Hand-over after the visit to a soft-fruit grower with 40 hectares of raspberries under polytunnels. He can't find enough pickers in season and wants a self-driving, wheeled harvesting robot with four picking arms that work at the same time. We expect to build 24 a year.

**Fruit.** Ripe berries up to 25 mm across hang 1.15 to 1.70 m above the path and up to 700 mm from its middle, on both sides. Allow a 10 N pull at each picking end. Each arm should hold three berries (allow 50 g) before it empties them. The fruit goes into his own trays, 330 x 480 mm; he wants two on board. Whatever touches fruit must be food-safe and washable every day.

**Path.** Grass, with slopes to 10% along the row. The machine must turn on the spot at the row end and travel at 0.8 m/s. Parked, it may be at most 1,000 mm wide, 1,300 mm long and 2,100 mm high. His trailer limits it to 280 kg.

**Duty.** An eight-hour shift on one charge at an average of 400 W. His chargers are 48 V. It works outdoors, with rain between tunnels, spray and dust.

**People** work in the same rows. Emergency stops must be in reach from front and rear, to IEC 60204-1.

**Money.** Works cost should stay under £35,000 a machine. We are a small farm-machinery workshop: first-year tooling may not exceed £10,000 in all, and two fitters must be able to assemble it without a crane.

---

**Getting four hands to the fruit**

The fruit band sets the layout. One mast on the centreline would need arms of 700 mm and would stand where the trays belong. I put two towers 335 mm either side of the middle instead, so an arm needs only 700 − 335 = 365 mm, and the bay between them takes the trays. Each tower holds two columns back to back, one arm facing forward and one rearward. Two arms on one lift would save two drives, but both would have to pick at the same height. Each arm gets its own lift.

An arm with horizontal joints would carry its own weight all day. With links estimated at 1.3 and 0.85 kg, centred about 0.15 and 0.35 m out, its shoulder would hold 1.9 + 2.9 = 4.8 N m continuously, and 9.2 N m with the 10 N taken downward, the worse way, at 0.443 m. With vertical joint axes the lift takes that load and the joints only swing. The links are 200 and 245 mm; with the elbow at its 170° limit they reach 443 mm.

Parked straight out, two such arms would exceed the 1,300 mm length: each shoulder is 315 mm from the middle, so the cups' centres alone would be 1,516 mm apart. The forearm therefore runs above the upper link and folds back over it.

**Lift and joints**

The lift travels 794 mm on a size 20 rail with two blocks 90 mm apart. Taking all 4.6 kg of moving parts at half reach, plus the pull, the blocks see about 21 N m, or 21 / 0.09 = 230 N each. The belt's clamped strand runs 78 mm beside the rail, so a 300 N pull adds 23 N m, or 260 N each. They carry kilonewtons. The drive needs 45 N for weight, and 55 N with the 10 N taken downward. A 200 W servo with a 5:1 head and a 24-tooth 5M belt pulley gives 140 N rated and 300 N peak. Its 1.3 N m brake holds 1.3 x 5 / 0.0191 = 340 N.

The carriage plate has a tail that meets the lower buffer 106 mm early. Without it a parked motor pod would hang 5 mm over its box lid and could trap a hand. With it the gap is 111 mm, and still 100 after 3 mm of overtravel and 8 of buffer squeeze.

Shoulder and elbow use the same turned neck, with two 30 x 47 x 9 bearings 23 mm apart. The 9.2 N m makes 400 N on each, against a static rating of about 5 kN. The actuator drives the shaft through two pins and takes no bending. Swinging the straight arm, about 0.15 kg m², to 180°/s in 0.1 s takes 4.7 N m; the shoulder gives 4 rated and 10 peak. The elbow swings about 0.03 kg m² to 240°/s in the same time with 1.3 N m, against 2 and 5. Both have brakes, so the arms stay put on a slope.

The links' loads run through 6.35 mm aluminium plates, 7075 in the upper link and 6061 in the forearm. Their covers are printed in ASA. Fourteen shapes are printed, most needed about 96 times a year. Even at £3,000 a mould, moulding them would cost £42,000, four times the tooling limit. The tooling money goes into two extrusion dies for the tower posts and one mould for the cup's membrane.

**Pulling 10 N on a soft berry**

Two finger pads of 10 x 10 mm, at a friction of 0.3, would each press with 10 / (2 x 0.3) = 17 N, or 170 kPa. I use a ring-shaped silicone membrane that closes round the berry. Over a band 15 mm high on a 25 mm berry, 1,180 mm², the pull needs 28 kPa, and I supply 35. Stretching the 0.8 mm sleeve uses some of that, and its three lobes touch less than the whole band, so this needs a trial.

The cup rises round the berry, inflates, and the lift pulls down. The berry drops into a vessel of 55 mm bore, where three 25 mm berries lie side by side (they need 54 mm). A stainless door opens over the tray. Nose, body and vessel are turned acetal and form one cartridge with the membrane: undo a thumb screw, pull the hose, lift it out.

**Turning on grass**

Steered wheels would spare the turf but add four steering drives with their bearings and controllers. Against the cost aim I steer by wheel speed. At 280 kg a wheel carries 687 N, and with scrub friction of 0.45 to 0.65 a turn takes 60 to 90 N m a wheel. The 400 W gearmotors give 68 rated and 120 peak: enough for turns, not for turning without pause. With the weight on two opposite wheels each needs up to 180 N m, and the machine can stick. A 10% climb with as much again for rolling takes 550 N x 0.195 / 4 = 27 N m.

The gearmotor's shaft alone places the axle lengthwise. The wheel bearing's outer ring is pressed in but stands 1.5 mm clear of the housing's lip, because a second stop would form a loop through an unmachined plate and could load the gearbox by kilonewtons. The gearbox must then take the side thrust. With the weight on four wheels it is 0.65 x 687 = 450 N; where two opposite wheels carry it all, the drives can force about 120 / 0.195 = 615 N, so its maker has to confirm at least that.

The chassis is laser-cut steel plate, welded. The deck above it is bought T-slot profile, sawn and drilled. Welded outriggers reach under the towers, whose middles lie 135 mm outside the chassis. Columns are extruded posts with sheet aluminium panels; brushes close the slot through which the arm's bracket passes.

**Power, cables and stopping**

Eight hours at 400 W is 3,200 Wh. A 48 V, 70 Ah pack holds 3,360 when new, but only 2,690 once it has aged to 80% of its capacity. To last the shift even then it needs 3,200 / 0.8 / 48 = 83 Ah, so I take 84, about 28 kg. The pack is 480 mm long, lies low in the chassis and slides out at the rear. Two of its outlets feed the wheel controllers; the third feeds the deck with at most 17 A on a 20 A fuse.

Each arm has a folded steel box on the deck with controller, lift drive, pump and valves. Cables and a 3 mm hose follow an energy chain to the shoulder. From there only fine wires, a micro-coax pair and a 2 mm hose pass through the joints' 13 mm bores, because jacketed cable would resist the twist.

Two stop buttons in front and one at the rear lie in the loops of a two-channel relay. The drives brake first; 0.5 s later two contactors in series cut the arms' power and the wheel controllers lose their torque enable. That is a category 1 stop. Buttons won't save someone who doesn't see the machine coming: each end also needs a safety-rated person detector, its field to be worked out from the stopping distance and the corners' sweep in a turn. It must stop the machine through an input of its own that clears once the person has gone, since in these loops anyone standing at the rear reset button would block the reset.

**Building and servicing**

The chassis is welded and coated, then gets drives, battery and deck. Lifts are built lying on the bench, each with its arm, then stood on the tower foot and panelled. The towers go on the deck and get their roof and, last, their front panels, once the belts are tensioned; the arms' boxes and cables follow. An arm comes off from outside: pod cup, plugs, hose and two screws.

**Against the sales note**

The model that follows still lacks the person detectors, coded plugs, lower arm boxes, seal clearance, and stronger drives or a following axle asked for here; these needs are missed and hold up its release.

- Four arms: met. Fruit height: met, the cup's mouth travels from 1,117 to 1,911 mm for fruit at 1,150 to 1,700. Distance from the middle: met, 778 mm for 700.
- 10 N pull: met by lift (55 of 140 N) and joints (400 N of 5 kN); the membrane's grip is to be tested.
- Three berries: there is room for three with 1 mm to spare; whether they settle side by side is to be tested. Two trays: met; each bay is 495 mm long, on rails 340 mm wide overall, for 330 x 480 mm.
- Food-safe and washable: to be tested; the cartridge comes out, the door is rinsed in place. Acetal and silicone need food-contact certificates.
- Width 896 mm over the lid hinges, length 1,154 mm over stop buttons and camera mount, height 1,882 mm over the roof screws: all met, for 1,000, 1,300 and 2,100.
- Mass: over my budget of 220 kg. Adding up the pieces gives nearer 255, which the model states, still under 280, but without the detectors; to be weighed with them.
- Speed: met, 1.0 m/s for 0.8. Slope: met, 27 of 68 N m. Turning on the spot: not shown. Uneven ground calls for stronger drives or an axle that follows it, then a test on turf; it may need more than the rated torque, and the motors' maker must say for how long they bear that.
- Shift: 10.1 h from a new pack at 48 V, and 8.1 h at 80% of its capacity, only 1% spare; to be tested, and a pack that has aged further will fall short and must be replaced. Chargers: the pack is 48 V; whether his suit its lithium cells and socket is to be asked.
- Weather: sealed plugs on the boxes, gaskets, IP54 fans and brushes; to be tested. Stops: laid out to the standard, to be validated.
- Cost and tooling: not costed; both must be priced before release. Repeated arms, bought profile, flat laser-cut parts and printed covers serve both. Assembly without a crane: to be tested; each tower has to be lifted onto the deck, its weight worked out first.

Weak spots, of which the gap, the plugs and the seal must be changed; the rest are limits to be kept in use:

- The gap under a parked motor pod spares a hand, but someone's arm can still be caught there, so the lift is held to 30 mm/s and 60 N downward in the lowest 120 mm. With the arm's weight that is still 105 N: the boxes must be 20 mm lower, to leave an arm the 120 mm of ISO 13854. The high stop keeps the cup's mouth 33 mm below the lowest fruit but drops berries further; whether they bruise is to be tested.
- A folded arm may turn its shoulder past 50° only at the top of the lift, where the camera wings pass over the roof. Lower down a wing, which reaches 90 mm from the shoulder, would enter the column's slot 85 mm away, so the elbow opens first. Inward the shoulder also stops at 85° there, short of the cameras and their uprights.
- An arm may bring its cup inward over the trays only in the lift's lowest 20 mm, under the cameras. At their height the cup's ring, which reaches 277 mm from the elbow, would hit a camera's hood 267 mm away. Each emptying therefore takes 100 mm at 30 mm/s, or 3.3 s, on the way down.
- The battery hatch and chassis cover stiffen the chassis, so it isn't driven without them.
- On the power board, some plugs share a housing and are told apart only by their marks. Crossed, they could move the wrong arm beside someone; each needs a coding that fits only its own place. Which coded headers fit the board is to be worked out.
- The joint seal's lip runs 0.3 mm from the stop pins, drawn free. The shaft stretches it by up to 0.5 mm, so it can rub: the pins must move out or the lip shrink.

design.py (build123d, millimetres) builds the pieces and their assembly, and ends with product, the parts list, where each made piece names the folder of its shop programs. Its other words: bodies: what moves as one, the first standing still; joins: how the copies of a body hold; joints: a tree, each at 0 in the pose drawn; couples: gears, screws, belts and cables; rolls: how it runs on the floor; order: each copy with the way it comes from, and how far; show: about six seconds of the product at work; along: threaded on before the wire is fixed; slings: cloth or cord fast to two bodies; bends: pressed aside as the other moves; yearly: how many are made in a year; spec: the ratings, loads, sizes and flows of such a product; drives: what moves each axis; tools: tool points with their payload; harnesses: wires and cables with their ends, holds and runs, cut to length; tolerances: datums, sizes and fits that matter, by piece. Part 1 of 5:

FILE: design.py
"""Four-arm raspberry harvesting robot: a drive base, a T-slot deck, two lift towers and four SCARA arms with membrane cups."""
import functools
import math

from build123d import *


def both(half, about=0):
    return about - half, about + half


def grid(us, vs):
    return [(u, v) for u in us for v in vs]


def polar(radius, angles, about=(0, 0)):
    return [(about[0] + radius * math.cos(math.radians(a)), about[1] + radius * math.sin(math.radians(a))) for a in angles]


def bolt_circle(diameter, count, first=0, about=(0, 0)):
    return polar(diameter / 2, [first + k * 360 / count for k in range(count)], about)


def mirrored(half, flip=0):
    """A whole outline from one half; flip is the coordinate that changes its sign."""
    other = [tuple(-v if k == flip else v for k, v in enumerate(p)) for p in reversed(half) if p[flip]]
    return [*half, *other]


def moved(pattern, about):
    return [(about[0] + u, about[1] + v) for u, v in pattern]


# ---- Stock and fits
PLATE = 6.35
THICK_PLATE = 9.53
THIN_PLATE = 4.76
BRACKET_SHEET = 3.04
COVER_SHEET = 1.9
PANEL = 1.52
BOX_SHEET = 1.21
CLEAR = {2: 2.4, 2.5: 2.9, 3: 3.4, 4: 4.5, 5: 5.5, 6: 6.6, 8: 9, 10: 11}
INSERT_D, INSERT_L = 4, 6
CLINCH_HOLE = 8.7  # self-clinching nut M6
LEAD_IN = 0.5
PRESS = 0.012  # interference of a bearing ring, on the diameter
DOWEL, DOWEL_DEEP = (4, 10), 5
DOWEL_PRESS, DOWEL_SLIP = DOWEL[0] - 0.02, DOWEL[0] + 0.03  # reamed tight in the piece that keeps the pin, and free in its mate

# ---- Drive base
CORNERS = {"front left": (-1, -1), "front right": (1, -1), "rear right": (1, 1), "rear left": (-1, 1)}
WHEEL_R = 195
AXLE_Y = 315
TRACK = 616
CHASSIS_HALF = 195  # to the inside of the side trusses
CHASSIS_END = 335
CHASSIS_TOP = 520
SIDE_LENGTH = 750
FLOOR_TOP = 308
FLOOR_Z = FLOOR_TOP - THIN_PLATE
FLANGE_W = 57
SILL_X = 165
SILL_SCREWS = (-310, -110, 110, 310)
BEAM_Y = (-480, -220, 0, 220, 480)
END_OUTLINE = [(112, 178, 12), (112, 262, 15), (150, 298, 10), (CHASSIS_HALF, 298), (CHASSIS_HALF, 507), (187, CHASSIS_TOP - THIN_PLATE)]
UPPER_WINDOWS = [[(0, 328), (128, 478), (-128, 478)], [(34, 324), (168, 324), (168, 480)], [(-34, 324), (-168, 324), (-168, 480)]]
LOWER_WINDOWS = [[(14, 296), (104, 296), (88, 252), (14, 252)], [(-14, 296), (-104, 296), (-88, 252), (-14, 252)], [(-52, 226), (52, 226), (52, 194), (-52, 194)]]
SIDE_WINDOWS = [[(-235, 330), (-45, 330), (-140, 470)], [(235, 330), (45, 330), (140, 470)], [(0, 325), (100, 475), (-100, 475)],
                [(-180, 475), (-305, 475), (-305, 435), (-215, 425)], [(180, 475), (305, 475), (305, 435), (215, 425)]]
BRACKET_BOLTS = grid(both(42), (135, 200))  # about the axle
TOW_Z, TOW_X, TOW_DEPTH = 236, 80, 36
FASCIA_Y, FASCIA_HALF, FASCIA_Z = -410, 147, (442, 512)
FASCIA_SCREWS = grid(both(180), (456, 498))
FASCIA_ROW = 484
FASCIA_STOP_X, NAV_CAMERA_X, LAMP_X = -96, -2, 98
NAV_SCREWS = grid(both(52), both(9))
LAMP_SCREWS = grid(both(26), [0])
STOP_HOLE = 22.3  # IEC 60947-5-1 panel hole
STOP_DEPTH = 32  # from the panel's face to its socket
BATTERY = (250, (-200, 280), 180)  # width, its ends along y, height
HATCH_OPENING = (both(148), (FLOOR_TOP, 494))
HATCH_SCREWS = grid(both(165), (313, 499)) + [(0, 504)]
BATTERY_SCREWS = grid(both(136), both(150))
WHEEL_DRIVER_AT = grid(both(75), [-262])  # both ahead of the battery, clear of its way out
WHEEL_DRIVER_SCREWS = grid(both(62), [0])
CABLE_LANE_X = 168  # the rear motors' cables run beside the battery
FLOOR_GROMMETS = {(side, end): (side * CABLE_LANE_X, 170) if end > 0 else (side * 80, -316) for side, end in CORNERS.values()}
CHASSIS_COVER_Y = (FASCIA_Y + 3, CHASSIS_END)
CHASSIS_COVER_SCREWS = grid(both(148.5), (-280, -60, 60, 280))
COVER_GLANDS = {"navigation": (-2, -358), "panel": (62, -362), "power": (18, -312), "wheels": (-34, -300)}
OUTRIGGER_Y, OUTRIGGER_FOOT = 172, 300  # between the tyres
OUTRIGGER_PAD, OUTRIGGER_PAD_W = (336, 422), 35  # under the tower's overhang
OUTRIGGER_SCREWS = grid((352, 396), [OUTRIGGER_Y + 22])

# ---- Wheel drive; z runs outward from the side truss
HUB_D, HUB_NOSE_D, HUB_END = 166, 112, 80
HUB_BOLTS = bolt_circle(140, 6, 30)
HUB_BOLT_SEAT = 22
HUB_POCKET = 16
WHEEL_BEARING = (40, 80, 30.2)  # 3208-2RS
WHEEL_BEARING_Z = 42
RING_FLOAT = 1.5  # the motor's shaft alone places the axle, so the outer ring stands clear of the housing's lip
WHEEL_MOTOR_L = 62
MOTOR_SHAFT, MOTOR_KEY = 20, 6  # DIN 6885 key 6 x 6
AXLE_FLANGE = (86, 98)
WHEEL_BOLTS = bolt_circle(80, 4, 45)
AXLE_WASHER_T = 3
WHEEL_MID = TRACK / 2 - CHASSIS_HALF - THIN_PLATE
RIM_R, RIM_DISC = 101.5, 4
LUGS = 14

# ---- Deck and T-slot frame
PROFILE = 20
SLOT_6 = [(3.1, 0), (3.1, 1.8), (5.5, 1.8), (5.5, 3.4), (2.6, 6.3)]  # half width and depth of the 6 mm T-slot
SLOT_8 = [(4.1, 0), (4.1, 2.2), (8.2, 2.2), (8.2, 5.2), (4, 9.4)]
CORE_BORE, MAST_CORE = 4.2, 6.8  # for M5 in the 20 series, for M8 in the 30 and 40 series
END_THREAD = 14
CLAMP_WASHER, SLOT_WASHER = (18, 5), (15, 1.2)  # they carry a screw's head across a slot, onto the profile's solid corners
DECK = CHASSIS_TOP + 2 * PROFILE
BAY_HALF = 195
DECK_BOX = (245, 250, 170)
DECK_BOX_Y = 365
DECK_BOX_BOLTS = grid([0], both(100))
SIDE_RAIL_X = BAY_HALF + DECK_BOX[0] / 2
SILL_L = 1020
BEAM_L = 2 * SIDE_RAIL_X - PROFILE
SIDE_RAIL_L = 2 * BEAM_Y[-1] + PROFILE
POST_X = BAY_HALF - PROFILE / 2
POST_L = 334
CROSSBAR_Z = 1226
UPRIGHT_L = CROSSBAR_Z + PROFILE / 2 - DECK
CROSSBAR_L = 2 * POST_X - PROFILE
MAST = 30
TRAY_X, TRAY_Z, TRAY_RAIL_L = 160, 874, 1030
TRAY_BAR_L = 2 * TRAY_X - PROFILE
TRAY_STOP, TRAY_STOP_Y = (10, 10), (-505, 0, 505)
TOWER_X = 335
TOWER_H = 1300
ROOF_Z = DECK + TOWER_H + 2 * PLATE
TOWER_BEAM_X = 290
TOWER_RAIL_Y = (-140, -60, 60, 140)
MAIN_BOX_BOLTS = grid(both(110), both(BEAM_Y[3]))
GUSSET_HOLE, GUSSET_WALL = 11, 3
BOOM_L = 1130
BOOM_SCREWS = grid([0], both(60))
BOOM_CAMERA_Y = 340
AERIAL_Z = 1520
STOP_BOX, STOP_BOX_AT = (68, 74, 52), (152, 800)
STOP_BOX_SCREWS = grid([-12], both(22))
STOP_PLATE_SCREWS = grid([POST_X - STOP_BOX_AT[0]], both(46))
RESET_X = -44  # beside the rear stop button
REAR_STOP_Z = 680  # the main lid slides out over it
CAMERA_AT, CAMERA_TILT = (206, -250, 1198), 24
CAMERA_SIZE = (25, 25, 90)
CAMERA_SCREWS = grid([0], both(22.5))
CAMERA_PAD_Z = (-28, -44)
CAMERA_PAD, CAMERA_FIN = 5, 4

# ---- Arm. Each link's x runs from its own axis to the next; its z is measured from the seam of its covers.
SHOULDER_Y = -315  # from the tower's middle
UPPER_L, FORE_L = 200, 245
SHOULDER_RANGE, ELBOW_RANGE = 110, 170  # to either side of straight out, and of folded
PARKED = {"front left": 2, "front right": 3.5, "rear right": 0, "rear left": 0}
UPPER_SEAM = 1014
LINK_R = 46
SKIN = 2.4

# One joint serves shoulder and elbow; z is measured from the neck's foot.
SHOULDER_Z = 946
NECK_D, NECK_H = 60, 50
NECK_FLANGE = (78, 4)
NECK_SCREWS = bolt_circle(69, 4, 45)
ACTUATOR_D, ACTUATOR_H, OUTPUT_SPAN = 53, 13, (7, 13.5)
SHOULDER_MOTOR = (78, 44)
ELBOW_MOTOR, GEAR_CASE_W = ((-88, -41), both(23), (0, 24)), 33  # it lies in the link, and its gear case reaches in under the neck
ACTUATOR_SCREWS = bolt_circle(44, 4, 45)
JOINT_BEARING = (30, 47, 9)  # 6906-2RS
JOINT_BEARING_Z = (18, 41)
JOINT_ABUTMENT = (33, 43.5)  # the diameters that touch one ring only
SHAFT_FOOT = OUTPUT_SPAN[1] + 0.5  # the actuator takes torque alone, through two pins
SHAFT_GROOVE = (28.6, 1.6)  # DIN 471 for a 30 mm shaft
SET_SCREW_Z = (JOINT_BEARING_Z[0] + JOINT_BEARING[2] + JOINT_BEARING_Z[1]) / 2
SEAL_D, SEAL_H, SEAL_PRELOAD = 40, 7, 0.8  # V-ring VA-40
JOINT_TOP = NECK_H + SEAL_H
JOINT_BORE, JOINT_PILOT = 13, 16
SHAFT_SCREWS = bolt_circle(24, 4, 45)
DRIVE_PINS, CORE_DOWEL = bolt_circle(21.5, 2, 90), [(0, 13)]
STOP_PIN, STOP_PIN_R, STOP_PIN_DEEP = (3, 12), 27, 7
STOP_PIN_HOLE = STOP_PIN[0] - 0.02  # reamed under size for the press fit
STOP_PIN_ANGLES = (0, 120, 240)  # the elbow uses the first, the shoulder the other two
ELBOW_Z = SHOULDER_Z + JOINT_TOP + PLATE
UPPER_CORE_Z = SHOULDER_Z + JOINT_TOP - UPPER_SEAM
FORE_CORE_Z = -11.4 - PLATE
FORE_SEAM = ELBOW_Z + JOINT_TOP - FORE_CORE_Z

# Upper link's covers: z, then centre and radius at the shoulder end and at the elbow end.
UPPER_TRAY = [(-26, 0, 34, UPPER_L, 33), (-10, 0, 44.5, UPPER_L, 44.5), (-7, 0, LINK_R, UPPER_L, LINK_R), (0, 0, LINK_R, UPPER_L, LINK_R)]
UPPER_LID = [(0, 0, LINK_R, UPPER_L, LINK_R), (9, 0, 45.5, UPPER_L, 45.5), (20, 2, 41, UPPER_L, 39.5), (23, 2.5, 39.5, UPPER_L, 35), (23.5, 2.5, 39.2, 136, 31),
             (28, 3.5, 37, 98, 29), (36, 5.5, 32.5, 66, 27), (44, 8, 27, 42, 24), (47, 9, 22, 30, 20)]
UPPER_SCREWS = grid((52, 148), both(28))
BED_DIAGONAL = 45
LOOM_TIE_X, FORE_TIE_X = 104, 52
# Forearm's covers: z, radius at the elbow, half width at the waist and at the head.
FORE_WAIST, HEAD_X = 95, 155
FORE_TRAY = [(-20.2, 33, 30, 24), (-8, 45, 41, 27.5), (-6, LINK_R, 42, 28), (0, LINK_R, 42, 28)]
FORE_LID = [(0, LINK_R, 42, 28), (9, 45.5, 41.5, 27.5), (20, 38.5, 34, 22), (23, 33, 28, 17)]
FORE_SCREWS = grid((38, 74), both(20))
HEAD_BOARD, HEAD_BOARD_X = (64, 36), 111
HEAD_BOARD_SCREWS = [(-28, 13), (28, -13)]
BOARD_T, BOARD_SPACER = 1.6, 4
SEAM_LIP = (3.2, 4.4, 2.4)  # its two faces from the skin, and its height
BULKHEAD_X, BULKHEAD_SQUEEZE = (144.5, 144.5 + THIN_PLATE), 0.6  # a sponge wall between the wet head and the board
BULKHEAD_WAYS = {"hose": (0, 12, 2), "left": (5, -4, 1.6), "right": (-5, -4, 1.6), "servo": (-12.5, -4, 2)}  # place and size

# Motor pod: z from the shoulder's neck, radius, half width and x of the tail, which points at the column.
POD_TAIL = 77
POD_CUP = [(-105, 39, 15, 66), (-102, 44.5, 19, 72), (-95, 47.5, 21, 75), (-31, 51.5, 24, POD_TAIL)]
POD_COLLAR = [(-31, 52.5, 26, POD_TAIL), (-27, 54, 30, POD_TAIL), (5, 57.5, 42, POD_TAIL), (13, 57.5, 42, POD_TAIL)]
POD_CAP = [(13, 57.5, 42, POD_TAIL), (19, 57, 41.5, POD_TAIL), (27, 47, 34, 72), (29, 41, 28, 68)]
LOUVRE_ANGLE = 135
SHELF = THICK_PLATE
COLLAR_SCREW_ANGLES, COLLAR_SCREW_Z, COLLAR_SEAT = (115, 180, 245), -SHELF / 2, 54
SHELF_R = 43
CUP_SCREW_ANGLES, CUP_SCREW_Z, CUP_SEAT = (130, 230), -40, 50.3
CAP_SCREWS = grid([54], both(17))
SHELF_SCREWS, SHELF_DOWELS = grid((47.5, 61.5), [0]), grid([54.5], both(6))
BLADE_W, BLADE_NOSE = 20, 15

# Head, in the forearm's frame
HEAD_SPLIT = 12
HEAD_FLOOR = FORE_TRAY[0][0]
HEAD_FRONT = 219.5
HEAD_SCREWS = grid((162, 179), both(11))
CUP_RING_R, CUP_SEAT_Z = 32, 6
WING_AT, WING_TOE = (228, 61), 25
WING_POD = [(-10, 5), (-5, 0.5), (0, 0), (5, 0.5), (10, 5)]  # z from the split, and how far the outline is drawn in
WING_SCREW, WING_SEAT = (219, 41), HEAD_SPLIT - 7.6
TIP_CAMERA, TIP_LENS = 12, 8
TIP_CAMERA_IN, TIP_TOE, TIP_PITCH = 13, 50, 30  # behind the wing's face; it looks in and up, over the cup's mouth
CUP_D, CUP_BORE, CHAMBER_D = 58, 35, 40
CUP_SCREWS = bolt_circle(52, 3)
CUP_BODY_H, NOSE_H = 18, 6
NOSE_RIM = (63, 2)  # the cup hangs in the head's ring by this rim
CUP_KEEPER, FITTING_NOTCH = (211.5, 12), 196  # its thumb screw, and where the notch over its fitting ends
VESSEL_BORE, VESSEL_DEEP, VESSEL_FLANGE = 55, 27.5, 3  # three 25 mm berries lie side by side
MEMBRANE_FLANGE, MEMBRANE_WALL, MEMBRANE_SQUEEZE = 45, 1, 0.3
MEMBRANE_SLEEVE = 0.8
BEAD_R, BEAD_H = 21, 1.2  # the rims that keep the flanges from drawing in
NOSE_Z = CUP_SEAT_Z + VESSEL_FLANGE + CUP_BODY_H
CUP_RING_TOP = NOSE_Z + BEAD_H
DOOR_HINGE, HINGE_PIN = (207, -11.4), (3, 16)
DOOR_SHEET, DOOR_HALF = 0.76, 29.6

# ---- Lift column. Its frame lies on the floor under the tower's middle; its slot faces -y.
COLUMN_HALF, COLUMN_DEPTH, COLUMN_R = 92, 230, 20
COLUMN_Z = DECK + PLATE
POST_FACE, POST_LIP, POST_WALL, POST_PORT = 23, 16, 2.5, 11
LIP_BACK = PANEL + 4.5
PANEL_SCREW_IN = 31  # from the column's corner
PANEL_SCREW_Z = [124 + 285 * k for k in range(5)]
SLOT_W, SLOT_TOP = 55, 1244
SPARE_HOLES = grid(both(44), (PANEL_SCREW_Z[2], SLOT_TOP + 11))  # in the front right panel alone
MIDDLE_POST_HALF, MIDDLE_PORT_X, MIDDLE_RIB = 20, 84, 12
SIDE_PANEL_Y = (POST_FACE + 0.2 - COLUMN_DEPTH, -MIDDLE_RIB - 0.5)
ROOF_WAIST = (146, 90)
ENTRY_Y, ENTRY_Z, ENTRY_T = -62, 735, 10
ENTRY_SCREWS = grid([0], both(44))
LIFT_TRAVEL = 794
SPINE, SPINE_AT = (40, 80), (-45, -140)
SPINE_SLOT = [(4.1, 0), (4.1, 4.3), (10.2, 4.3), (10.2, 7.2), (5.2, 12.2)]  # slot 8 of the light 40 series
SPINE_PORTS = grid([0], both(20))
SPINE_FACE = SPINE_AT[1] - SPINE[1] / 2
RAIL, RAIL_Z = (20, 17.5, 1090), 679  # size 20 profile rail
RAIL_HOLES = [35 + 60 * k for k in range(18)]
RAIL_GRIP = 9
BLOCK, BLOCK_Z = (44, 30, 77.5), (835, 925)
BLOCK_SCREWS = grid(both(16), both(18))
CARRIAGE_BACK = SPINE_FACE - BLOCK[1]
CARRIAGE_FACE = CARRIAGE_BACK - PLATE
CARRIAGE_Z = sum(BLOCK_Z) / 2
CARRIAGE_HALF = 94  # to the plate's edges, 10 beyond the blocks
CARRIAGE_TAIL = 106  # below that, to meet the lower buffer early: a hand fits between the parked pod and the deck lid
BLADE_FOOT, BLADE_SCREW_Z, LOOM_Z, LOOM_BORE = 877, (885, 927), 904, 13
BLADE_DOWELS = [(5.5, 893), (-5.5, 918)]
LOOM_BUSH = (14, 16)
BELT_X, BELT_Y, BELT_W, BELT_T = 52, -197, 15, 1.8  # HTD 5M
PULLEY_Z, IDLER_Z = 610, 1840
PULLEY_TEETH, BELT_PITCH, PULLEY_D = 24, 5, 37
LIFT_FLANGE, LIFT_PILOT, LIFT_SHAFT, LIFT_MOTOR_L = 60, 50, 14, 156
LIFT_SCREWS = bolt_circle(70, 4, 45)
MOTOR_PLATE_Z, IDLER_PLATE_Z = (590, 630), (1829, 1853)  # screws into the spine
IDLER_PLATE_SPAN, IDLER_BACK = (-19, 21), 9
TENSION_AT = (11, -1)  # from the idler's axis and the spine's face
BUFFER, BUFFER_SEAT, OVERTRAVEL = (30, 36), 33.5, 3
BUFFER_Z = both((LIFT_TRAVEL + CARRIAGE_TAIL) / 2 + CARRIAGE_HALF + OVERTRAVEL + BUFFER[0] / 2, CARRIAGE_Z + (LIFT_TRAVEL - CARRIAGE_TAIL) / 2)
HOME_AT, HOME_GAP = (0, 735), 1
CLAMP_Z, CLAMP_L = 891, 56
CLAMP_FACE = BELT_X - PULLEY_D / 2 - BELT_T
CLAMP_SCREWS = grid(both(11.5, BELT_Y), both(20))
CLAMP_LUG_SCREWS = grid([14.5], both(10))
CHAIN, CHAIN_R = (26, 18), 50
CHAIN_Y, CHAIN_ENDS, CHAIN_TOP = (-170, -70), (986, 1325), 1388  # the moving end, the fixed end
CHAIN_END_H, CHAIN_BORE = 24, 9
CHAIN_TIE_Z = -CHAIN_END_H - 6
CHAIN_SEAT, CHAIN_TAB, CHAIN_SCREW_Z = 11.5, 3, -10
CARRIER_SCREWS = grid(both(6.5), [-CHAIN_END_H / 2])

# ---- Enclosures; each has its origin under the middle of its floor. A deck box's sockets face -x, its gland plate -y.
MAIN_BOX = (300, 500, 180)
MOUNT_H = 18
MAIN_BOX_Z = DECK + MOUNT_H
LID_H, LID_GAP = 15, 3
LID_SQUEEZE = 0.9  # of the gasket's 3 mm sponge lip
BOX_BEND = 1.3
BOX_FLOOR = BOX_SHEET + PLATE  # the top of the mounting plate
LOCK_IN = 38
HINGE_KNUCKLE, HINGE_LEAF, HINGE_SCREWS = 8, 3, grid(both(7), [-15])  # from the pin
KEEPER_DROP = 24  # under the lid's face
GLAND_PLATE, GLAND_PLATE_Z = (216, 136), 75
GLAND_WINDOW = (88, 44)  # half sizes
GLAND_SEAL, GLAND_SEAL_FITTED = 1.5, 1
GLAND_PLATE_SCREWS = grid(both(50), both(55)) + grid(both(99), [0])
VENT, VENT_HOLE, VENT_SCREWS = 94, 62, grid(both(35), both(35))
FAN_DEPTH = 26
DECK_VENT_AT = (-48, 86)
DECK_OUTLETS = grid(range(-110, -77, 8), [0])  # the fan's air leaves by the floor, under the plate's notch
MAIN_VENT_AT = (-42, 96)
EXHAUST_AT = (-54, 106)  # in the rear wall
PORT = 16  # sockets and glands M16 x 1.5
SOCKET_SPAN = (-12, 13)
DECK_PORTS = {"home": (86, 120), "encoder": (86, 85), "motor": (86, 50), "air": (50, 120), "arm": (50, 85), "supply": (50, 35)}
INLET_AT = (71, 70)
INLET_PORT = 20  # M23 socket with an M20 x 1.5 thread
FRONT_GLANDS = {"navigation": (71, 139), "base panel": (71, 104), "wheels": (64, 28), "stop": (100, 145)}
SUPPLY_GLAND = (105, 18)
CAMERA_GLAND, MAST_GLAND = (150, 80), (32, 50)  # in the side walls
REAR_STOP_GLAND = (-100, 145)
GLAND_SIZES = {"power": 10, "supply": 7, "stop": 5.5, "wheels": 5.5, "panel": 5, "data": 3}  # by cable; the rest are 4
BREAKER_AT, BREAKER_SCREWS = (32, 115), grid([0], both(26))
BREAKER_DEPTH = 36
CONTROLLER, CONTROLLER_AT = (110, 84), (0, 20)
CONTROLLER_SCREWS = grid(both(50), both(37))
POWER_BOARD, POWER_BOARD_AT = (150, 100), (0, -152)
POWER_BOARD_SCREWS = [*grid(both(70), both(45)), *grid(both(24), [-45]), (0, 45)]
POWER_BOARD_PEGS = [(68.2, -30.5), (48.5, 26.5)]  # they key the two Mega-Fit headers
# Bought units on the mounting plates: size and place. Each has a foot that stands 10 mm out at both ends of y
DECK_UNITS = {"Lift drive": ((32, 100, 75), (96, 50)), "Air pump": ((40, 56, 36), (80, -72)), "Valve block": ((44, 40, 32), (-30, -80))}
MAIN_UNITS = {"Computer": ((120, 180, 60), (0, 0)), "Converter": ((100, 50, 36), (-38, 138)), "Safety relay": ((70, 24, 70), (-50, 200))}
CONTACTOR_AT, CONTACTOR_SCREWS = grid([58], (130, 188)), grid(both(34), [0])
UNIT_FOOT = 3


# ---- Features. Each is a sketch and an extrude, revolve or loft on the piece that is being built.
CUT = Mode.SUBTRACT
UP, DOWN, LEFT, RIGHT, FRONT, REAR = (0, 0, 1), (0, 0, -1), (-1, 0, 0), (1, 0, 0), (0, -1, 0), (0, 1, 0)
WAYS = {"x": RIGHT, "y": REAR, "z": UP}
SIDES = (-1, 1)


def square_to(axis, level):
    """The sketch plane at that level: (x, y) square to z, (x, z) square to y, (y, z) square to x."""
    return {"x": Plane.YZ.offset(level), "y": Plane.XZ.offset(-level), "z": Plane.XY.offset(level)}[axis]


def outline(corners, plane=Plane.XY, r=0):
    """A polygon; a third number at a corner is its radius."""
    radii = {tuple(c[:2]): c[2] if len(c) > 2 else r for c in corners}
    with BuildSketch(plane) as sketch:
        Polygon(*radii, align=None)
        for radius in sorted(set(radii.values()) - {0}):
            fillet([v for v in sketch.vertices() if any(math.dist((v.X, v.Y), p) < 1e-5 for p in radii if radii[p] == radius)], radius)
    return sketch.sketch


def pad(corners, span, axis="z", r=0, mode=Mode.ADD):
    extrude(outline(corners, square_to(axis, min(span)), r), max(span) - min(span), dir=WAYS[axis], mode=mode)


def block(x, y, z, r=0, axis="z", mode=Mode.ADD):
    """A block between limits, its edges along the axis rounded by r."""
    u, v, span = {"x": (y, z, x), "y": (x, z, y), "z": (x, y, z)}[axis]
    pad([(u[0], v[0]), (u[1], v[0]), (u[1], v[1]), (u[0], v[1])], span, axis, r, mode)


def boss(d, span, at=((0, 0),), axis="z", mode=Mode.ADD):
    with BuildSketch(square_to(axis, min(span))) as sketch:
        with Locations(*at):
            Circle(d / 2)
    extrude(sketch.sketch, max(span) - min(span), dir=WAYS[axis], mode=mode)


def holes(d, span, at=((0, 0),), axis="z"):
    boss(d, span, at, axis, CUT)


def oblong(length, width, span, at=((0, 0),), axis="z", turn=0, mode=CUT):
    with BuildSketch(square_to(axis, min(span))) as sketch:
        with Locations(*at):
            SlotOverall(length, width, rotation=turn)
    extrude(sketch.sketch, max(span) - min(span), dir=WAYS[axis], mode=mode)


def hexagon(across_flats, span, mode=Mode.ADD):
    pad(bolt_circle(across_flats / math.cos(math.radians(30)), 6), span, mode=mode)


def turned(section, mode=Mode.ADD):
    """A section of (radius, z) corners revolved about z."""
    revolve(outline(section, Plane.XZ), Axis.Z, mode=mode)


def folded(line, t, r, span, axis):
    """Sheet of thickness t that lies to the left of a line of right-angled corners, bent with the inner radius r."""
    ways = [(Vector(*b) - Vector(*a)).normalized() for a, b in zip(line, line[1:])]
    near, far = [], []
    for k, p in enumerate(line):
        before, after = ways[max(k - 1, 0)], ways[min(k, len(ways) - 1)]
        turn = round(before.cross(after).Z)
        across = (before + after if turn else before) * t
        near.append((*p, {1: r + t, -1: r, 0: 0}[turn]))
        far.append((p[0] - across.Y, p[1] + across.X, {1: r, -1: r + t, 0: 0}[turn]))
    pad(near + far[::-1], span, axis)


def tapped(d, span, at=((0, 0),), axis="z", male=False, pitch=None):
    """The list of threads for a pattern of holes."""
    coarse = {2: 0.4, 2.5: 0.45, 3: 0.5, 4: 0.7, 5: 0.8, 6: 1, 8: 1.25, 10: 1.5}
    point = {"x": lambda u, v, w: [w, u, v], "y": lambda u, v, w: [u, w, v], "z": lambda u, v, w: [u, v, w]}[axis]
    return [{"male": male, "d": d, "pitch": pitch or coarse[d], "from": point(*p, span[0]), "to": point(*p, span[1])} for p in at]


# ---- Standard parts
KEY = {2: 1.5, 2.5: 2, 3: 2.5, 4: 3, 5: 4, 6: 5, 8: 6, 10: 8}


def shank(d, length):
    return [(0, -length), (d / 2, -length)]


def make_cap_screw(d, length):
    head = {2: 3.8, 2.5: 4.5, 3: 5.5, 4: 7, 5: 8.5, 6: 10, 8: 13, 10: 16}[d] / 2
    with BuildPart() as screw:
        turned([*shank(d, length), (d / 2, 0), (head, 0), (head, d), (0, d)])
        hexagon(KEY[d], (0.45 * d, d), CUT)
    return screw.part


def make_button_screw(d, length):
    head, key = {3: (5.7, 2), 4: (7.6, 2.5), 5: (9.5, 3), 6: (10.5, 4), 8: (14, 5)}[d]
    with BuildPart() as screw:
        turned([*shank(d, length), (d / 2, 0), (head / 2, 0), (0.45 * head, 0.22 * d), (0.25 * head + 0.2, 0.55 * d), (0, 0.55 * d)])
        hexagon(key, (0.15 * d, d), CUT)
    return screw.part


def make_countersunk_screw(d, length):
    with BuildPart() as screw:
        turned([*shank(d, length), (d / 2, -0.62 * d), (1.12 * d, 0), (0, 0)])
        hexagon(0.6 * d, (-0.4 * d, 0), CUT)
    return screw.part


def make_hex_bolt(d, length):
    with BuildPart() as bolt:
        turned([*shank(d, length), (d / 2, 0), (0, 0)])
        hexagon(1.6 * d, (0, 0.64 * d))
    return bolt.part


def make_set_screw(d, length):
    with BuildPart() as screw:
        turned([*shank(d, length), (d / 2, 0), (0, 0)])
        hexagon(d / 2, (-0.6 * d, 0), CUT)
    return screw.part


def make_tapping_screw(d, length):
    with BuildPart() as screw:
        turned([(0, -length), (0.1 * d, -length), (d / 2, 0.8 * d - length), (d / 2, 0), (0.95 * d, 0), (0.95 * d, 0.48 * d), (0.62 * d, 0.83 * d), (0, 0.83 * d)])
        hexagon(0.6 * d, (0.3 * d, d), CUT)
    return screw.part


def ring(bore, outside, width):
    with BuildPart() as plain:
        boss(outside, (0, width))
        holes(bore, (0, width))
    return plain.part


def dowel(d, length):
    with BuildPart() as pin:
        boss(d, (0, length))
        chamfer(pin.edges().filter_by(GeomType.CIRCLE), 0.3)
    return pin.part


def circlip(groove, outside, thick):
    with BuildPart() as clip:
        boss(outside, (-thick, 0))
        holes(groove, (-thick, 0))
        block((0, outside), both(2), (-thick, 0), mode=CUT)
    return clip.part


def make_bracket_nut():
    with BuildPart() as nut:
        hexagon(16, (0, 8.4))
        boss(15, (8.4, 11.4))
        holes(10, (0, 11.4))
    return nut.part


def make_clinch_nut():
    with BuildPart() as nut:
        turned([(3, -0.9), (CLINCH_HOLE / 2, -0.9), (CLINCH_HOLE / 2, 0), (5.5, 0), (5.5, 4), (3, 4)])
    return nut.part


def make_insert():
    with BuildPart() as insert:
        boss(INSERT_D, (-INSERT_L, 0))
        holes(3, (-INSERT_L, 0))
    return insert.part


# ---- Drive base
def end_windows(windows):
    for window in windows:
        pad(window, (0, THIN_PLATE), "y", 6, CUT)


def make_end_truss():
    with BuildPart() as truss:
        pad(mirrored(END_OUTLINE), (0, THIN_PLATE), "y")
        end_windows(UPPER_WINDOWS + LOWER_WINDOWS)
        holes(5, (0, THIN_PLATE), FASCIA_SCREWS, "y")
    return truss.part


def make_rear_truss():
    """The battery slides out through it, once the hatch is off."""
    with BuildPart() as truss:
        pad(mirrored(END_OUTLINE), (0, THIN_PLATE), "y")
        end_windows(LOWER_WINDOWS)
        block(HATCH_OPENING[0], (0, THIN_PLATE), HATCH_OPENING[1], 3, "y", CUT)
        holes(5, (0, THIN_PLATE), HATCH_SCREWS, "y")
    return truss.part


def make_battery_hatch():
    with BuildPart() as hatch:
        block(both(177), (0, BRACKET_SHEET), (FLOOR_TOP - 8, 513), 6, "y")
        end_windows(UPPER_WINDOWS)
        holes(CLEAR[5] + 0.5, (0, BRACKET_SHEET), HATCH_SCREWS, "y")
    return hatch.part


def side_bolts():
    return [(s * AXLE_Y + u, WHEEL_R + v) for s in SIDES for u, v in BRACKET_BOLTS]


def make_side_truss():
    flange = (CHASSIS_TOP - THIN_PLATE, CHASSIS_TOP)
    with BuildPart() as truss:
        folded([(THIN_PLATE, 296), (THIN_PLATE, CHASSIS_TOP), (THIN_PLATE - FLANGE_W, CHASSIS_TOP)], THIN_PLATE, 5, both(SIDE_LENGTH / 2), "y")
        for window in SIDE_WINDOWS:
            pad(window, (0, THIN_PLATE), "x", 8, CUT)
        holes(CLEAR[10], (0, THIN_PLATE), side_bolts(), "x")
        holes(5, flange, grid([SILL_X - CHASSIS_HALF], SILL_SCREWS))
        holes(CLAMP_WASHER[0] + 2, flange, grid([SILL_X - CHASSIS_HALF], BEAM_Y[1:4]))  # room for the deck's screw heads and washers
        holes(4, flange, [(x - CHASSIS_HALF, y) for x, y in CHASSIS_COVER_SCREWS if x > 0])
    return truss.part


def outrigger(end):
    """A gusset that props a tower's overhang against the chassis' floor and top flange."""
    t, root, (near, far), bend = BRACKET_SHEET, CHASSIS_HALF + THIN_PLATE, OUTRIGGER_PAD, DECK - 16
    web = (end * OUTRIGGER_Y, end * (OUTRIGGER_Y + t))
    with BuildPart() as gusset:
        pad([(root, OUTRIGGER_FOOT), (root + 10, OUTRIGGER_FOOT, 5), (far, 528, 5), (far, bend), (near, bend), (near, 510, 8), (root, 510)], web, "y")
        folded([(end * (OUTRIGGER_Y + OUTRIGGER_PAD_W), DECK), (web[0], DECK), (web[0], bend)][::end], t, 3.5, OUTRIGGER_PAD, "x")
        pad([(222, 362), (334, 482), (222, 482)], web, "y", 8, CUT)
        holes(CLEAR[6] + 0.9, (DECK - t, DECK), [(x, end * y) for x, y in OUTRIGGER_SCREWS])
    return gusset.part


def make_left_outrigger():
    return outrigger(-1)


def make_right_outrigger():
    return outrigger(1)


def make_chassis_cover():
    with BuildPart() as cover:
        block(both(SILL_X - PROFILE / 2 - 1), CHASSIS_COVER_Y, (0, PANEL), 5)
        holes(CLEAR[4] + 0.5, (0, PANEL), CHASSIS_COVER_SCREWS)
        holes(PORT + 0.3, (0, PANEL), COVER_GLANDS.values())
    return cover.part


def floor_screws():
    return [*BATTERY_SCREWS, *[p for at in WHEEL_DRIVER_AT for p in moved(WHEEL_DRIVER_SCREWS, at)]]


def make_chassis_floor():
    with BuildPart() as floor:
        block(both(CHASSIS_HALF), both(CHASSIS_END - THIN_PLATE), (0, THIN_PLATE), 10)
        block(both(BATTERY[0] / 2 - 15), both(-BATTERY[1][0] - 25), (0, THIN_PLATE), 20, mode=CUT)  # the battery's case closes this window
        holes(5, (0, THIN_PLATE), floor_screws())
        holes(16, (0, THIN_PLATE), FLOOR_GROMMETS.values())
    return floor.part


def make_tow_shelf():
    with BuildPart() as shelf:
        pad(mirrored([(104, -TOW_DEPTH, 12), (104, 0)]), (0, THICK_PLATE))
        holes(8, (0, THICK_PLATE), grid(both(TOW_X), [-20]))
    return shelf.part


def make_tow_eye():
    with BuildPart() as eye:
        with Locations(Plane.XZ.shift_origin((0, 0, 19))):
            Torus(14, 4)
        boss(20, (0, 5))
        boss(8, (-13, 0))
    return eye.part


def make_drive_bracket():
    with BuildPart() as bracket:
        boss(HUB_D, (0, THICK_PLATE))
        block(both(60), (0, 218), (0, THICK_PLATE), 14)
        holes(WHEEL_BEARING[1] + 0.6, (0, THICK_PLATE))
        holes(CLEAR[8], (0, THICK_PLATE), HUB_BOLTS)
        holes(CLEAR[10], (0, THICK_PLATE), BRACKET_BOLTS)
    return bracket.part


HUB_OUTSIDE = [(HUB_D / 2 - 1, THICK_PLATE), (HUB_D / 2, THICK_PLATE + 1), (HUB_D / 2, 30), (HUB_NOSE_D / 2 + 2, 68), (HUB_NOSE_D / 2 + 2, HUB_END - 2), (HUB_NOSE_D / 2, HUB_END)]
HUB_SEAT_R, AXLE_R, BEARING_SHOULDER = (WHEEL_BEARING[1] - PRESS) / 2, (WHEEL_BEARING[0] + PRESS) / 2, WHEEL_BEARING_Z + WHEEL_BEARING[2]
HUB_LIP = BEARING_SHOULDER + RING_FLOAT
HUB_INSIDE = [(HUB_SEAT_R + 1, THICK_PLATE), (HUB_SEAT_R, THICK_PLATE + 1), (HUB_SEAT_R, HUB_LIP), (35, HUB_LIP), (35, HUB_END)]


def make_hub_housing():
    with BuildPart() as housing:
        turned(HUB_OUTSIDE + HUB_INSIDE[::-1])
        holes(CLEAR[8], (0, HUB_END), HUB_BOLTS)
        holes(HUB_POCKET, (HUB_BOLT_SEAT, HUB_END), HUB_BOLTS)
    return housing.part


AXLE_START, AXLE_END = WHEEL_BEARING_Z - 6, AXLE_FLANGE[1] + 5
AXLE_GROOVE = (37.5, 1.85)  # DIN 471 for a 40 mm shaft
AXLE_JOURNAL = [(19, AXLE_START), (AXLE_R, AXLE_START + 1), (AXLE_R, BEARING_SHOULDER), (25, BEARING_SHOULDER), (25, 74), (34.4, 74),
                (34.4, AXLE_FLANGE[0]), (51, AXLE_FLANGE[0]), (52, AXLE_FLANGE[0] + 1)]
AXLE_FACE = [(19, AXLE_END), (19.9, AXLE_END - 1), (19.9, AXLE_FLANGE[1]), (51, AXLE_FLANGE[1]), (52, AXLE_FLANGE[1] - 1)]
KEYWAY_TO = MOTOR_SHAFT / 2 + 2.8


def make_wheel_axle():
    groove = (WHEEL_BEARING_Z - AXLE_GROOVE[1], WHEEL_BEARING_Z)
    with BuildPart() as axle:
        turned([(MOTOR_SHAFT / 2, AXLE_START + 1), (MOTOR_SHAFT / 2 + 1, AXLE_START), *AXLE_JOURNAL, *AXLE_FACE[::-1], (MOTOR_SHAFT / 2, AXLE_END)])
        turned([(AXLE_GROOVE[0] / 2, groove[0]), (21, groove[0]), (21, groove[1]), (AXLE_GROOVE[0] / 2, groove[1])], CUT)
        block((0, KEYWAY_TO), both(MOTOR_KEY / 2), (AXLE_START, AXLE_END), mode=CUT)
        holes(10, AXLE_FLANGE, WHEEL_BOLTS)
    return axle.part


def make_axle_washer():
    return ring(8.4, 36, AXLE_WASHER_T)


def make_axle_circlip():
    return circlip(AXLE_GROOVE[0], 47, 1.75)


def make_wheel_bearing_outer():
    return ring(54.2, WHEEL_BEARING[1], WHEEL_BEARING[2])


def make_wheel_bearing_inner():
    return ring(WHEEL_BEARING[0], 54, WHEEL_BEARING[2])


def make_wheel_motor():
    back, r = -WHEEL_MOTOR_L, HUB_D / 2 + 2
    with BuildPart() as motor:
        turned([(0, back + 6), (r - 3, back + 6), (r, back + 9), (r, back + 20), (r - 4, back + 22), (r - 4, -26), (r, -24), (r, -12), (r - 5, -12), (r - 5, 0), (39.98, 0),
                (39.98, WHEEL_BEARING_Z - 0.5), (34, WHEEL_BEARING_Z - 0.5), (34, AXLE_START - 2), (12.55, AXLE_START - 2), (12.55, 10), (0, 10)])
        boss(11, (back + 20, -24), bolt_circle(2 * r - 11, 12, 15))
        holes(8, (-18, 0), HUB_BOLTS)
    return motor.part


def make_wheel_motor_cover():
    back = -WHEEL_MOTOR_L
    with BuildPart() as cover:
        turned([(0, back - 4), (55, back - 4), (76, back), (79, back + 6), (0, back + 6)])
        boss(18, (back - 10, back))
    return cover.part


def make_wheel_motor_shaft():
    with BuildPart() as shaft:
        boss(25, (10.1, AXLE_START))
        boss(MOTOR_SHAFT - 0.03, (AXLE_START, AXLE_END - 1))
        block((0, MOTOR_SHAFT / 2 + 2.5), both(MOTOR_KEY / 2 - 0.02), (42, 92))
        holes(8, (AXLE_END - 22, AXLE_END))
    return shaft.part


def make_rim():
    seat, m = RIM_R, WHEEL_MID
    with BuildPart() as rim:
        turned([(20, AXLE_FLANGE[1]), (62, AXLE_FLANGE[1]), (80, m - 8), (seat - 9, m - 8), (seat - 2, m - 16), (seat - 2, m - 34), (seat + 11, m - 34), (seat + 11, m - 32), (seat, m - 32),
                (seat, m + 32), (seat + 11, m + 32), (seat + 11, m + 34), (seat - 2, m + 34), (seat - 2, m - 4), (79, m - 4), (61, AXLE_FLANGE[1] + RIM_DISC), (20, AXLE_FLANGE[1] + RIM_DISC)])
        holes(CLEAR[10], (AXLE_FLANGE[1], AXLE_END), WHEEL_BOLTS)
    return rim.part


def make_tyre():
    """A 4.00-8 tractor tread: two rows of slanted lugs, half a pitch apart."""
    with BuildPart() as tyre:
        turned(mirrored([(RIM_R, 32), (RIM_R + 12, 32), (128, 43), (142, 46.5), (158, 46), (170, 40), (177, 27), (180, 10)], 1))
        for side in SIDES:
            with BuildPart(mode=Mode.PRIVATE) as lug:
                pad([(-34, -6 * side), (-18, -6 * side), (24, 50 * side), (6, 50 * side)][::side], (140, WHEEL_R + 1), "x")
                pad([(150, -8 * side), (192, -8 * side), (WHEEL_R - 0.5, 22 * side), (WHEEL_R - 9, 48 * side), (162, 48 * side), (150, 38 * side)][::side], both(40), "y", mode=Mode.INTERSECT)
            with PolarLocations(0, LUGS, 90 + (1 - side) * 90 / LUGS):
                add(lug.part)
    return tyre.part


def make_base_panel():
    back = -CHASSIS_END - FASCIA_Y - BRACKET_SHEET
    face = (0, BRACKET_SHEET)
    with BuildPart() as panel:
        folded([(-190, back), (-FASCIA_HALF, back), (-FASCIA_HALF, 0), (FASCIA_HALF, 0), (FASCIA_HALF, back), (190, back)], BRACKET_SHEET, 3.5, FASCIA_Z, "z")
        holes(STOP_HOLE, face, [(FASCIA_STOP_X, FASCIA_ROW)], "y")
        oblong(84, 24, face, [(NAV_CAMERA_X, FASCIA_ROW)], "y")
        holes(CLEAR[3], face, [(NAV_CAMERA_X + u, FASCIA_ROW + v) for u, v in NAV_SCREWS], "y")
        holes(3, face, [(LAMP_X + u, FASCIA_ROW) for u, _ in LAMP_SCREWS], "y")
        holes(10, face, [(LAMP_X, FASCIA_ROW)], "y")
        holes(CLEAR[6], (back, back + BRACKET_SHEET), FASCIA_SCREWS, "y")
    return panel.part


def make_navigation_camera():
    with BuildPart() as camera:
        block(both(57), both(14), (-24, 0), 3)
        oblong(83.4, 23.4, (0, 2.5), mode=Mode.ADD)
        holes(3, (-8, 0), NAV_SCREWS)
    return camera.part


def make_work_lamp():
    with BuildPart() as lamp:
        oblong(68, 24, (0, 7), mode=Mode.ADD)
        block(both(18), both(7), (4, 7), 2, mode=CUT)
        boss(9, (-5, 0))
        holes(CLEAR[3], (0, 7), LAMP_SCREWS)
    return lamp.part


def make_work_lamp_lens():
    with BuildPart() as lens:
        block(both(18), both(7), (4, 8), 2)
        boss(7, (8, 9), grid((-13, -4.5, 4.5, 13), [0]))
    return lens.part


def make_stop_button():
    """A 22 mm mushroom stop with its potted contact block; the panel's face is z = 0."""
    with BuildPart() as button:
        turned([(0, -STOP_DEPTH), (9.5, -STOP_DEPTH), (9.5, -14), (11, -14), (11, 0), (14.5, 0), (14.5, 9), (11, 9), (11, 16), (18, 16), (18, 30, 5), (0, 30)])
    return button.part


def make_reset_button():
    with BuildPart() as button:
        turned([(0, -34), (9.5, -34), (9.5, -14), (11, -14), (11, 0), (14.5, 0), (14.5, 9), (11, 9), (11, 11, 1), (0, 11)])
    return button.part


def make_stop_button_nut():
    with BuildPart() as nut:
        hexagon(27, (0, 5))
        holes(22, (0, 5))
    return nut.part


def make_battery():
    w, (front, rear), h = BATTERY
    with BuildPart() as battery:
        block(both(w / 2), (front, rear), (0, h), 8)
        block(both(w / 2 + 20), both(165), (0, 3), 6)
        boss(44, (rear, rear + 10), [(0, 105)], "y")
        block(both(5), (rear + 10, rear + 22), both(20, 105))
        boss(30, (rear, rear + 12), [(0, 150)], "y")  # capped charging socket
        holes(CLEAR[6], (0, 3), BATTERY_SCREWS)
    return battery.part


WHEEL_DRIVER_H, WHEEL_DRIVER_FOOT = 32, 5


def make_wheel_controller():
    with BuildPart() as unit:
        block(both(70), both(40), (0, WHEEL_DRIVER_FOOT), 4)
        block(both(54), both(40), (WHEEL_DRIVER_FOOT, WHEEL_DRIVER_H), 4)
        holes(CLEAR[5], (0, WHEEL_DRIVER_FOOT), WHEEL_DRIVER_SCREWS)
    return unit.part


CONTACTOR_D, CONTACTOR_H, CONTACTOR_FOOT = 52, 58, 5


def make_contactor():
    with BuildPart() as contactor:
        oblong(84, 24, (0, CONTACTOR_FOOT), mode=Mode.ADD)
        boss(CONTACTOR_D, (0, CONTACTOR_H))
        holes(CLEAR[5], (0, CONTACTOR_FOOT), CONTACTOR_SCREWS)
    return contactor.part


def make_grommet():
    t = THIN_PLATE
    with BuildPart() as grommet:
        turned([(4.1, -2), (8, -2), (9, 0), (8, 0), (8, t), (10, t), (10, t + 2), (4.1, t + 2)])
    return grommet.part


# ---- Deck and T-slot frame
def slot_side(half, slot, shift=0):
    """The corners of one T-slot in the face y = -half, from left to right."""
    return [(shift - w, d - half) for w, d in slot] + [(shift + w, d - half) for w, d in reversed(slot)]


def quarter_turns(corners, count):
    for _ in range(count):
        corners = [(-c[1], c[0], *c[2:]) for c in corners]
    return corners


def profile_section(size=PROFILE):
    side = [(-size / 2, -size / 2, 1.5), *slot_side(size / 2, SLOT_6 if size == PROFILE else SLOT_8)]
    return [corner for k in range(4) for corner in quarter_turns(side, k)]

# Each member lies along z about its middle: length, section, tapped ends, cross holes along x, cross holes along y.
MEMBERS = {
    "sill": (SILL_L, PROFILE, (), (), (*SILL_SCREWS, *BEAM_Y)),
    "end_beam": (BEAM_L, PROFILE, SIDES, (), both(POST_X)),
    "cross_beam": (BEAM_L, PROFILE, SIDES, (), (*both(POST_X), *both(TOWER_BEAM_X), *both(MAIN_BOX_BOLTS[-1][0]))),
    "side_rail": (SIDE_RAIL_L, PROFILE, (), BEAM_Y, (*TOWER_RAIL_Y, *[y + v for y in both(DECK_BOX_Y) for _, v in DECK_BOX_BOLTS])),
    "rack_post": (POST_L, PROFILE, (-1,), (), ()),
    "camera_upright": (UPRIGHT_L, PROFILE, (-1,), ((UPRIGHT_L - PROFILE) / 2,), ()),
    "middle_upright": (ROOF_Z - DECK, MAST, SIDES, [z - (ROOF_Z + DECK) / 2 for z in (TRAY_Z, AERIAL_Z)], ()),
    "camera_crossbar": (CROSSBAR_L, PROFILE, SIDES, (), ()),
    "tray_rail": (TRAY_RAIL_L, PROFILE, (1,), BEAM_Y, ()),
    "tray_crossbar": (TRAY_BAR_L, PROFILE, SIDES, (), ()),
    "boom": (BOOM_L, PROFILE, (-1,), (), ()),
}


CORES = {PROFILE: (CORE_BORE, 5), MAST: (MAST_CORE, 8)}  # bore, and the thread that it takes


def member(length, size, tapped_ends, along_x, along_y):
    core, thread = CORES[size]
    with BuildPart() as bar:
        pad(profile_section(size), both(length / 2))
        holes(core, both(length / 2))
        for end in tapped_ends:
            holes(thread, (end * length / 2, end * (length / 2 - END_THREAD)))
        for axis, places in (("x", along_x), ("y", along_y)):
            if places:
                holes(CLEAR[5], both(size / 2), grid([0], places), axis)
    return bar.part


def make_sill():
    return member(*MEMBERS["sill"])


def make_end_beam():
    return member(*MEMBERS["end_beam"])


def make_cross_beam():
    return member(*MEMBERS["cross_beam"])


def make_side_rail():
    return member(*MEMBERS["side_rail"])


def make_rack_post():
    return member(*MEMBERS["rack_post"])


def make_camera_upright():
    return member(*MEMBERS["camera_upright"])


def make_middle_upright():
    return member(*MEMBERS["middle_upright"])


def make_camera_crossbar():
    return member(*MEMBERS["camera_crossbar"])


def make_tray_rail():
    return member(*MEMBERS["tray_rail"])


def make_tray_crossbar():
    return member(*MEMBERS["tray_crossbar"])


def make_boom():
    return member(*MEMBERS["boom"])


def make_slot_nut():
    """Its origin lies in the profile's face, x along the slot."""
    with BuildPart() as nut:
        pad(mirrored([(2.9, -0.6), (2.9, -1.8), (5.2, -1.8), (5.2, -3.3), (3.2, -5.3)]), both(5), "x")
        holes(5, (-6, 0))
    return nut.part


def make_clamp_washer():
    return ring(5.3, *CLAMP_WASHER)


def make_slot_washer():
    return ring(5.3, *SLOT_WASHER)


REDUCER_L = 12


def make_thread_reducer():
    return ring(5, 8, REDUCER_L)


def make_tray_stop():
    return ring(5.3, *TRAY_STOP)


def make_corner_bracket():
    with BuildPart() as bracket:
        pad([(0, 0), (20, 0), (20, GUSSET_WALL), (GUSSET_WALL, 20), (0, 20)], both(8.5), "y")
        block((GUSSET_WALL, 20), both(6), (GUSSET_WALL, 20), mode=CUT)
        holes(CLEAR[5], (0, GUSSET_WALL), [(GUSSET_HOLE, 0)])
        holes(CLEAR[5], (0, GUSSET_WALL), [(0, GUSSET_HOLE)], "x")
    return bracket.part


def make_rail_spacer():
    return ring(5.3, 16, POST_X - TRAY_X - PROFILE)


def make_tray_sensor():
    with BuildPart() as sensor:
        block((-8, 24), both(8), (0, 14), 1.5)
        holes(CLEAR[5], (0, 14))
    return sensor.part


def make_stop_plate():
    with BuildPart() as plate:
        pad([(-30, -32), (22, -32), (22, -55), (43, -55), (43, 58), (-8, 58), (-8, 32), (-30, 32)], (0, BRACKET_SHEET), r=3)
        holes(CLEAR[5], (0, BRACKET_SHEET), STOP_PLATE_SCREWS)
        holes(CLEAR[4], (0, BRACKET_SHEET), STOP_BOX_SCREWS)
    return plate.part


def button_box(*buttons):
    w, h, d = STOP_BOX
    left, right = min(buttons) - w / 2, max(buttons) + w / 2
    with BuildPart() as box:
        block((left, right), both(h / 2), (0, d), 6)
        fillet(box.edges().group_by(Axis.Z)[-1], 2)
        block((left + 3, right - 3), both(h / 2 - 3), (9, d - 6), 10, mode=CUT)
        holes(22, (d - 6, d), grid(buttons, [0]))
        holes(6, (d - 3, d), grid((left + 7, right - 7), both(h / 2 - 7)))
        holes(4, (0, 7), STOP_BOX_SCREWS)
        boss(14, (-h / 2 - 8, -h / 2), [(-12, 20)], "y")
    return box.part


def make_stop_box():
    return button_box(0)


def make_reset_box():
    return button_box(0, RESET_X)


def make_stop_disc():
    return ring(STOP_HOLE, 50, 1)


CAMERA_FRAME = Rot(0, -CAMERA_TILT, 0)
CAMERA_FACE_Y = -BEAM_Y[3] - PROFILE / 2 - CAMERA_AT[1]


def camera_pad(side):
    """The foot by which a camera's holder is screwed to the upright."""
    x, face = side * (POST_X - CAMERA_AT[0]), (CAMERA_FACE_Y - CAMERA_PAD, CAMERA_FACE_Y)
    pad([(x - side * 11, -56), (x + side * 33, -56), (x + side * 33, -50), (x - side * 6, 30), (x - side * 11, 30)], face, "y", 2)
    holes(CLEAR[5], face, grid([x], CAMERA_PAD_Z), "y")


def make_camera_bracket():
    back = CAMERA_SIZE[0] / 2
    with BuildPart() as fin:
        block((-back - CAMERA_FIN, -back), (-13, CAMERA_FACE_Y - 1), (-52, 34), 1, "y")
        holes(CLEAR[3], (-back - CAMERA_FIN, -back), CAMERA_SCREWS, "x")
    with BuildPart() as bracket:
        add(fin.part, rotation=(0, -CAMERA_TILT, 0))
        camera_pad(1)
    return bracket.part


def make_camera_hood():
    back, half = CAMERA_SIZE[0] / 2, CAMERA_SIZE[2] / 2
    with BuildPart() as shade:
        pad([(back + CAMERA_FIN, -half - 4, 7), (back + CAMERA_FIN, half + 4, 7), (-17, half + 4, 5), (-17, half - 6, 3), (-7, half - 16, 6), (-7, 16 - half, 6), (-17, 6 - half, 3), (-17, -half - 4, 5)],
            (-16, CAMERA_FACE_Y), "y")
        block((-20, back), both(13), both(half + 0.6), mode=CUT)
        holes(CLEAR[3], (back, back + CAMERA_FIN), CAMERA_SCREWS, "x")
        block((-20, 9), both(8), (half, half + 5), mode=CUT)  # way for the plug
    with BuildPart() as hood:
        add(shade.part, rotation=(0, CAMERA_TILT, 0))
        camera_pad(-1)
    return hood.part


def make_depth_camera():
    """It looks along +x."""
    depth, width, length = CAMERA_SIZE
    with BuildPart() as camera:
        block(both(depth / 2), both(width / 2), both(length / 2), 8, "x")
        holes(9, (depth / 2 - 1, depth / 2), grid([0], (-30, -12, 20, 33)), "x")
        holes(3, (-depth / 2, 6 - depth / 2), CAMERA_SCREWS, "x")
    return camera.part


def make_boom_camera():
    with BuildPart() as camera:
        block(both(33), both(14), (-34, -8), 7, "y")
        block(both(14), both(14), (-8, 0))
        block(both(10), (-32, 0), (-GUSSET_WALL, 0), 3)
        boss(18, (-40, -34))
        holes(CLEAR[5], (-GUSSET_WALL, 0), [(0, -23)])
    return camera.part


def make_sensor_mount():
    """A spare ball mount that hangs from the boom's rear end."""
    with BuildPart() as mount:
        block(both(8), (0, GUSSET_WALL), (-34, 8), 3, "y")
        boss(11, (-28, 36), [(GUSSET_WALL, -32)], "x")
        boss(20, (-32, -16), [(GUSSET_WALL, -32)], "x")
        boss(20, (26, 40), [(GUSSET_WALL, -32)], "x")
        boss(9, (-66, -32), [(-11, GUSSET_WALL)])
        holes(CLEAR[5], (0, GUSSET_WALL), axis="y")
    return mount.part


AERIAL_ROD, AERIAL_SPAN = (-16, 26), (-95, 260)


def make_aerial():
    with BuildPart() as aerial:
        pad([(0, -9), (0, 36), (-26, 36), (-26, 16), (-12, 16), (-12, -9)], both(12), r=2)
        boss(14, AERIAL_SPAN, [AERIAL_ROD])
        holes(5, (-12, 0), axis="x")
    return aerial.part


# ---- Joint
NECK_OUTSIDE = [(NECK_FLANGE[0] / 2, 0), (NECK_FLANGE[0] / 2, NECK_FLANGE[1]), (NECK_D / 2, NECK_FLANGE[1]), (NECK_D / 2, NECK_H - LEAD_IN), (NECK_D / 2 - LEAD_IN, NECK_H)]
NECK_SEAT_R, JOURNAL_R = (JOINT_BEARING[1] - PRESS) / 2, (JOINT_BEARING[0] - 0.014) / 2  # the outer rings are pressed; the inner ones slide on a g6 journal
NECK_SEAT = [(NECK_SEAT_R + LEAD_IN, NECK_H), (NECK_SEAT_R, NECK_H - LEAD_IN), (NECK_SEAT_R, JOINT_BEARING_Z[0]), (JOINT_ABUTMENT[1] / 2, JOINT_BEARING_Z[0])]
NECK_SKIRT = [(ACTUATOR_D / 2 + LEAD_IN, 0), (ACTUATOR_D / 2, LEAD_IN), (ACTUATOR_D / 2, ACTUATOR_H + 1), (JOINT_ABUTMENT[1] / 2, ACTUATOR_H + 1)]
NECK_WINDOW = (GEAR_CASE_W + 1, ACTUATOR_H + 0.5)


def make_joint_neck():
    with BuildPart() as neck:
        turned(NECK_OUTSIDE + NECK_SEAT + NECK_SKIRT[::-1])
        block((-NECK_FLANGE[0], 0), both(NECK_WINDOW[0] / 2), (0, NECK_WINDOW[1]), mode=CUT)
        holes(CLEAR[4], (0, NECK_FLANGE[1]), NECK_SCREWS)
        holes(STOP_PIN_HOLE, (NECK_H - STOP_PIN_DEEP - 1, NECK_H), polar(STOP_PIN_R, STOP_PIN_ANGLES))
        holes(4, (-NECK_D / 2, 1 - JOINT_BEARING[1] / 2), [(0, SET_SCREW_Z)], "x")
    return neck.part
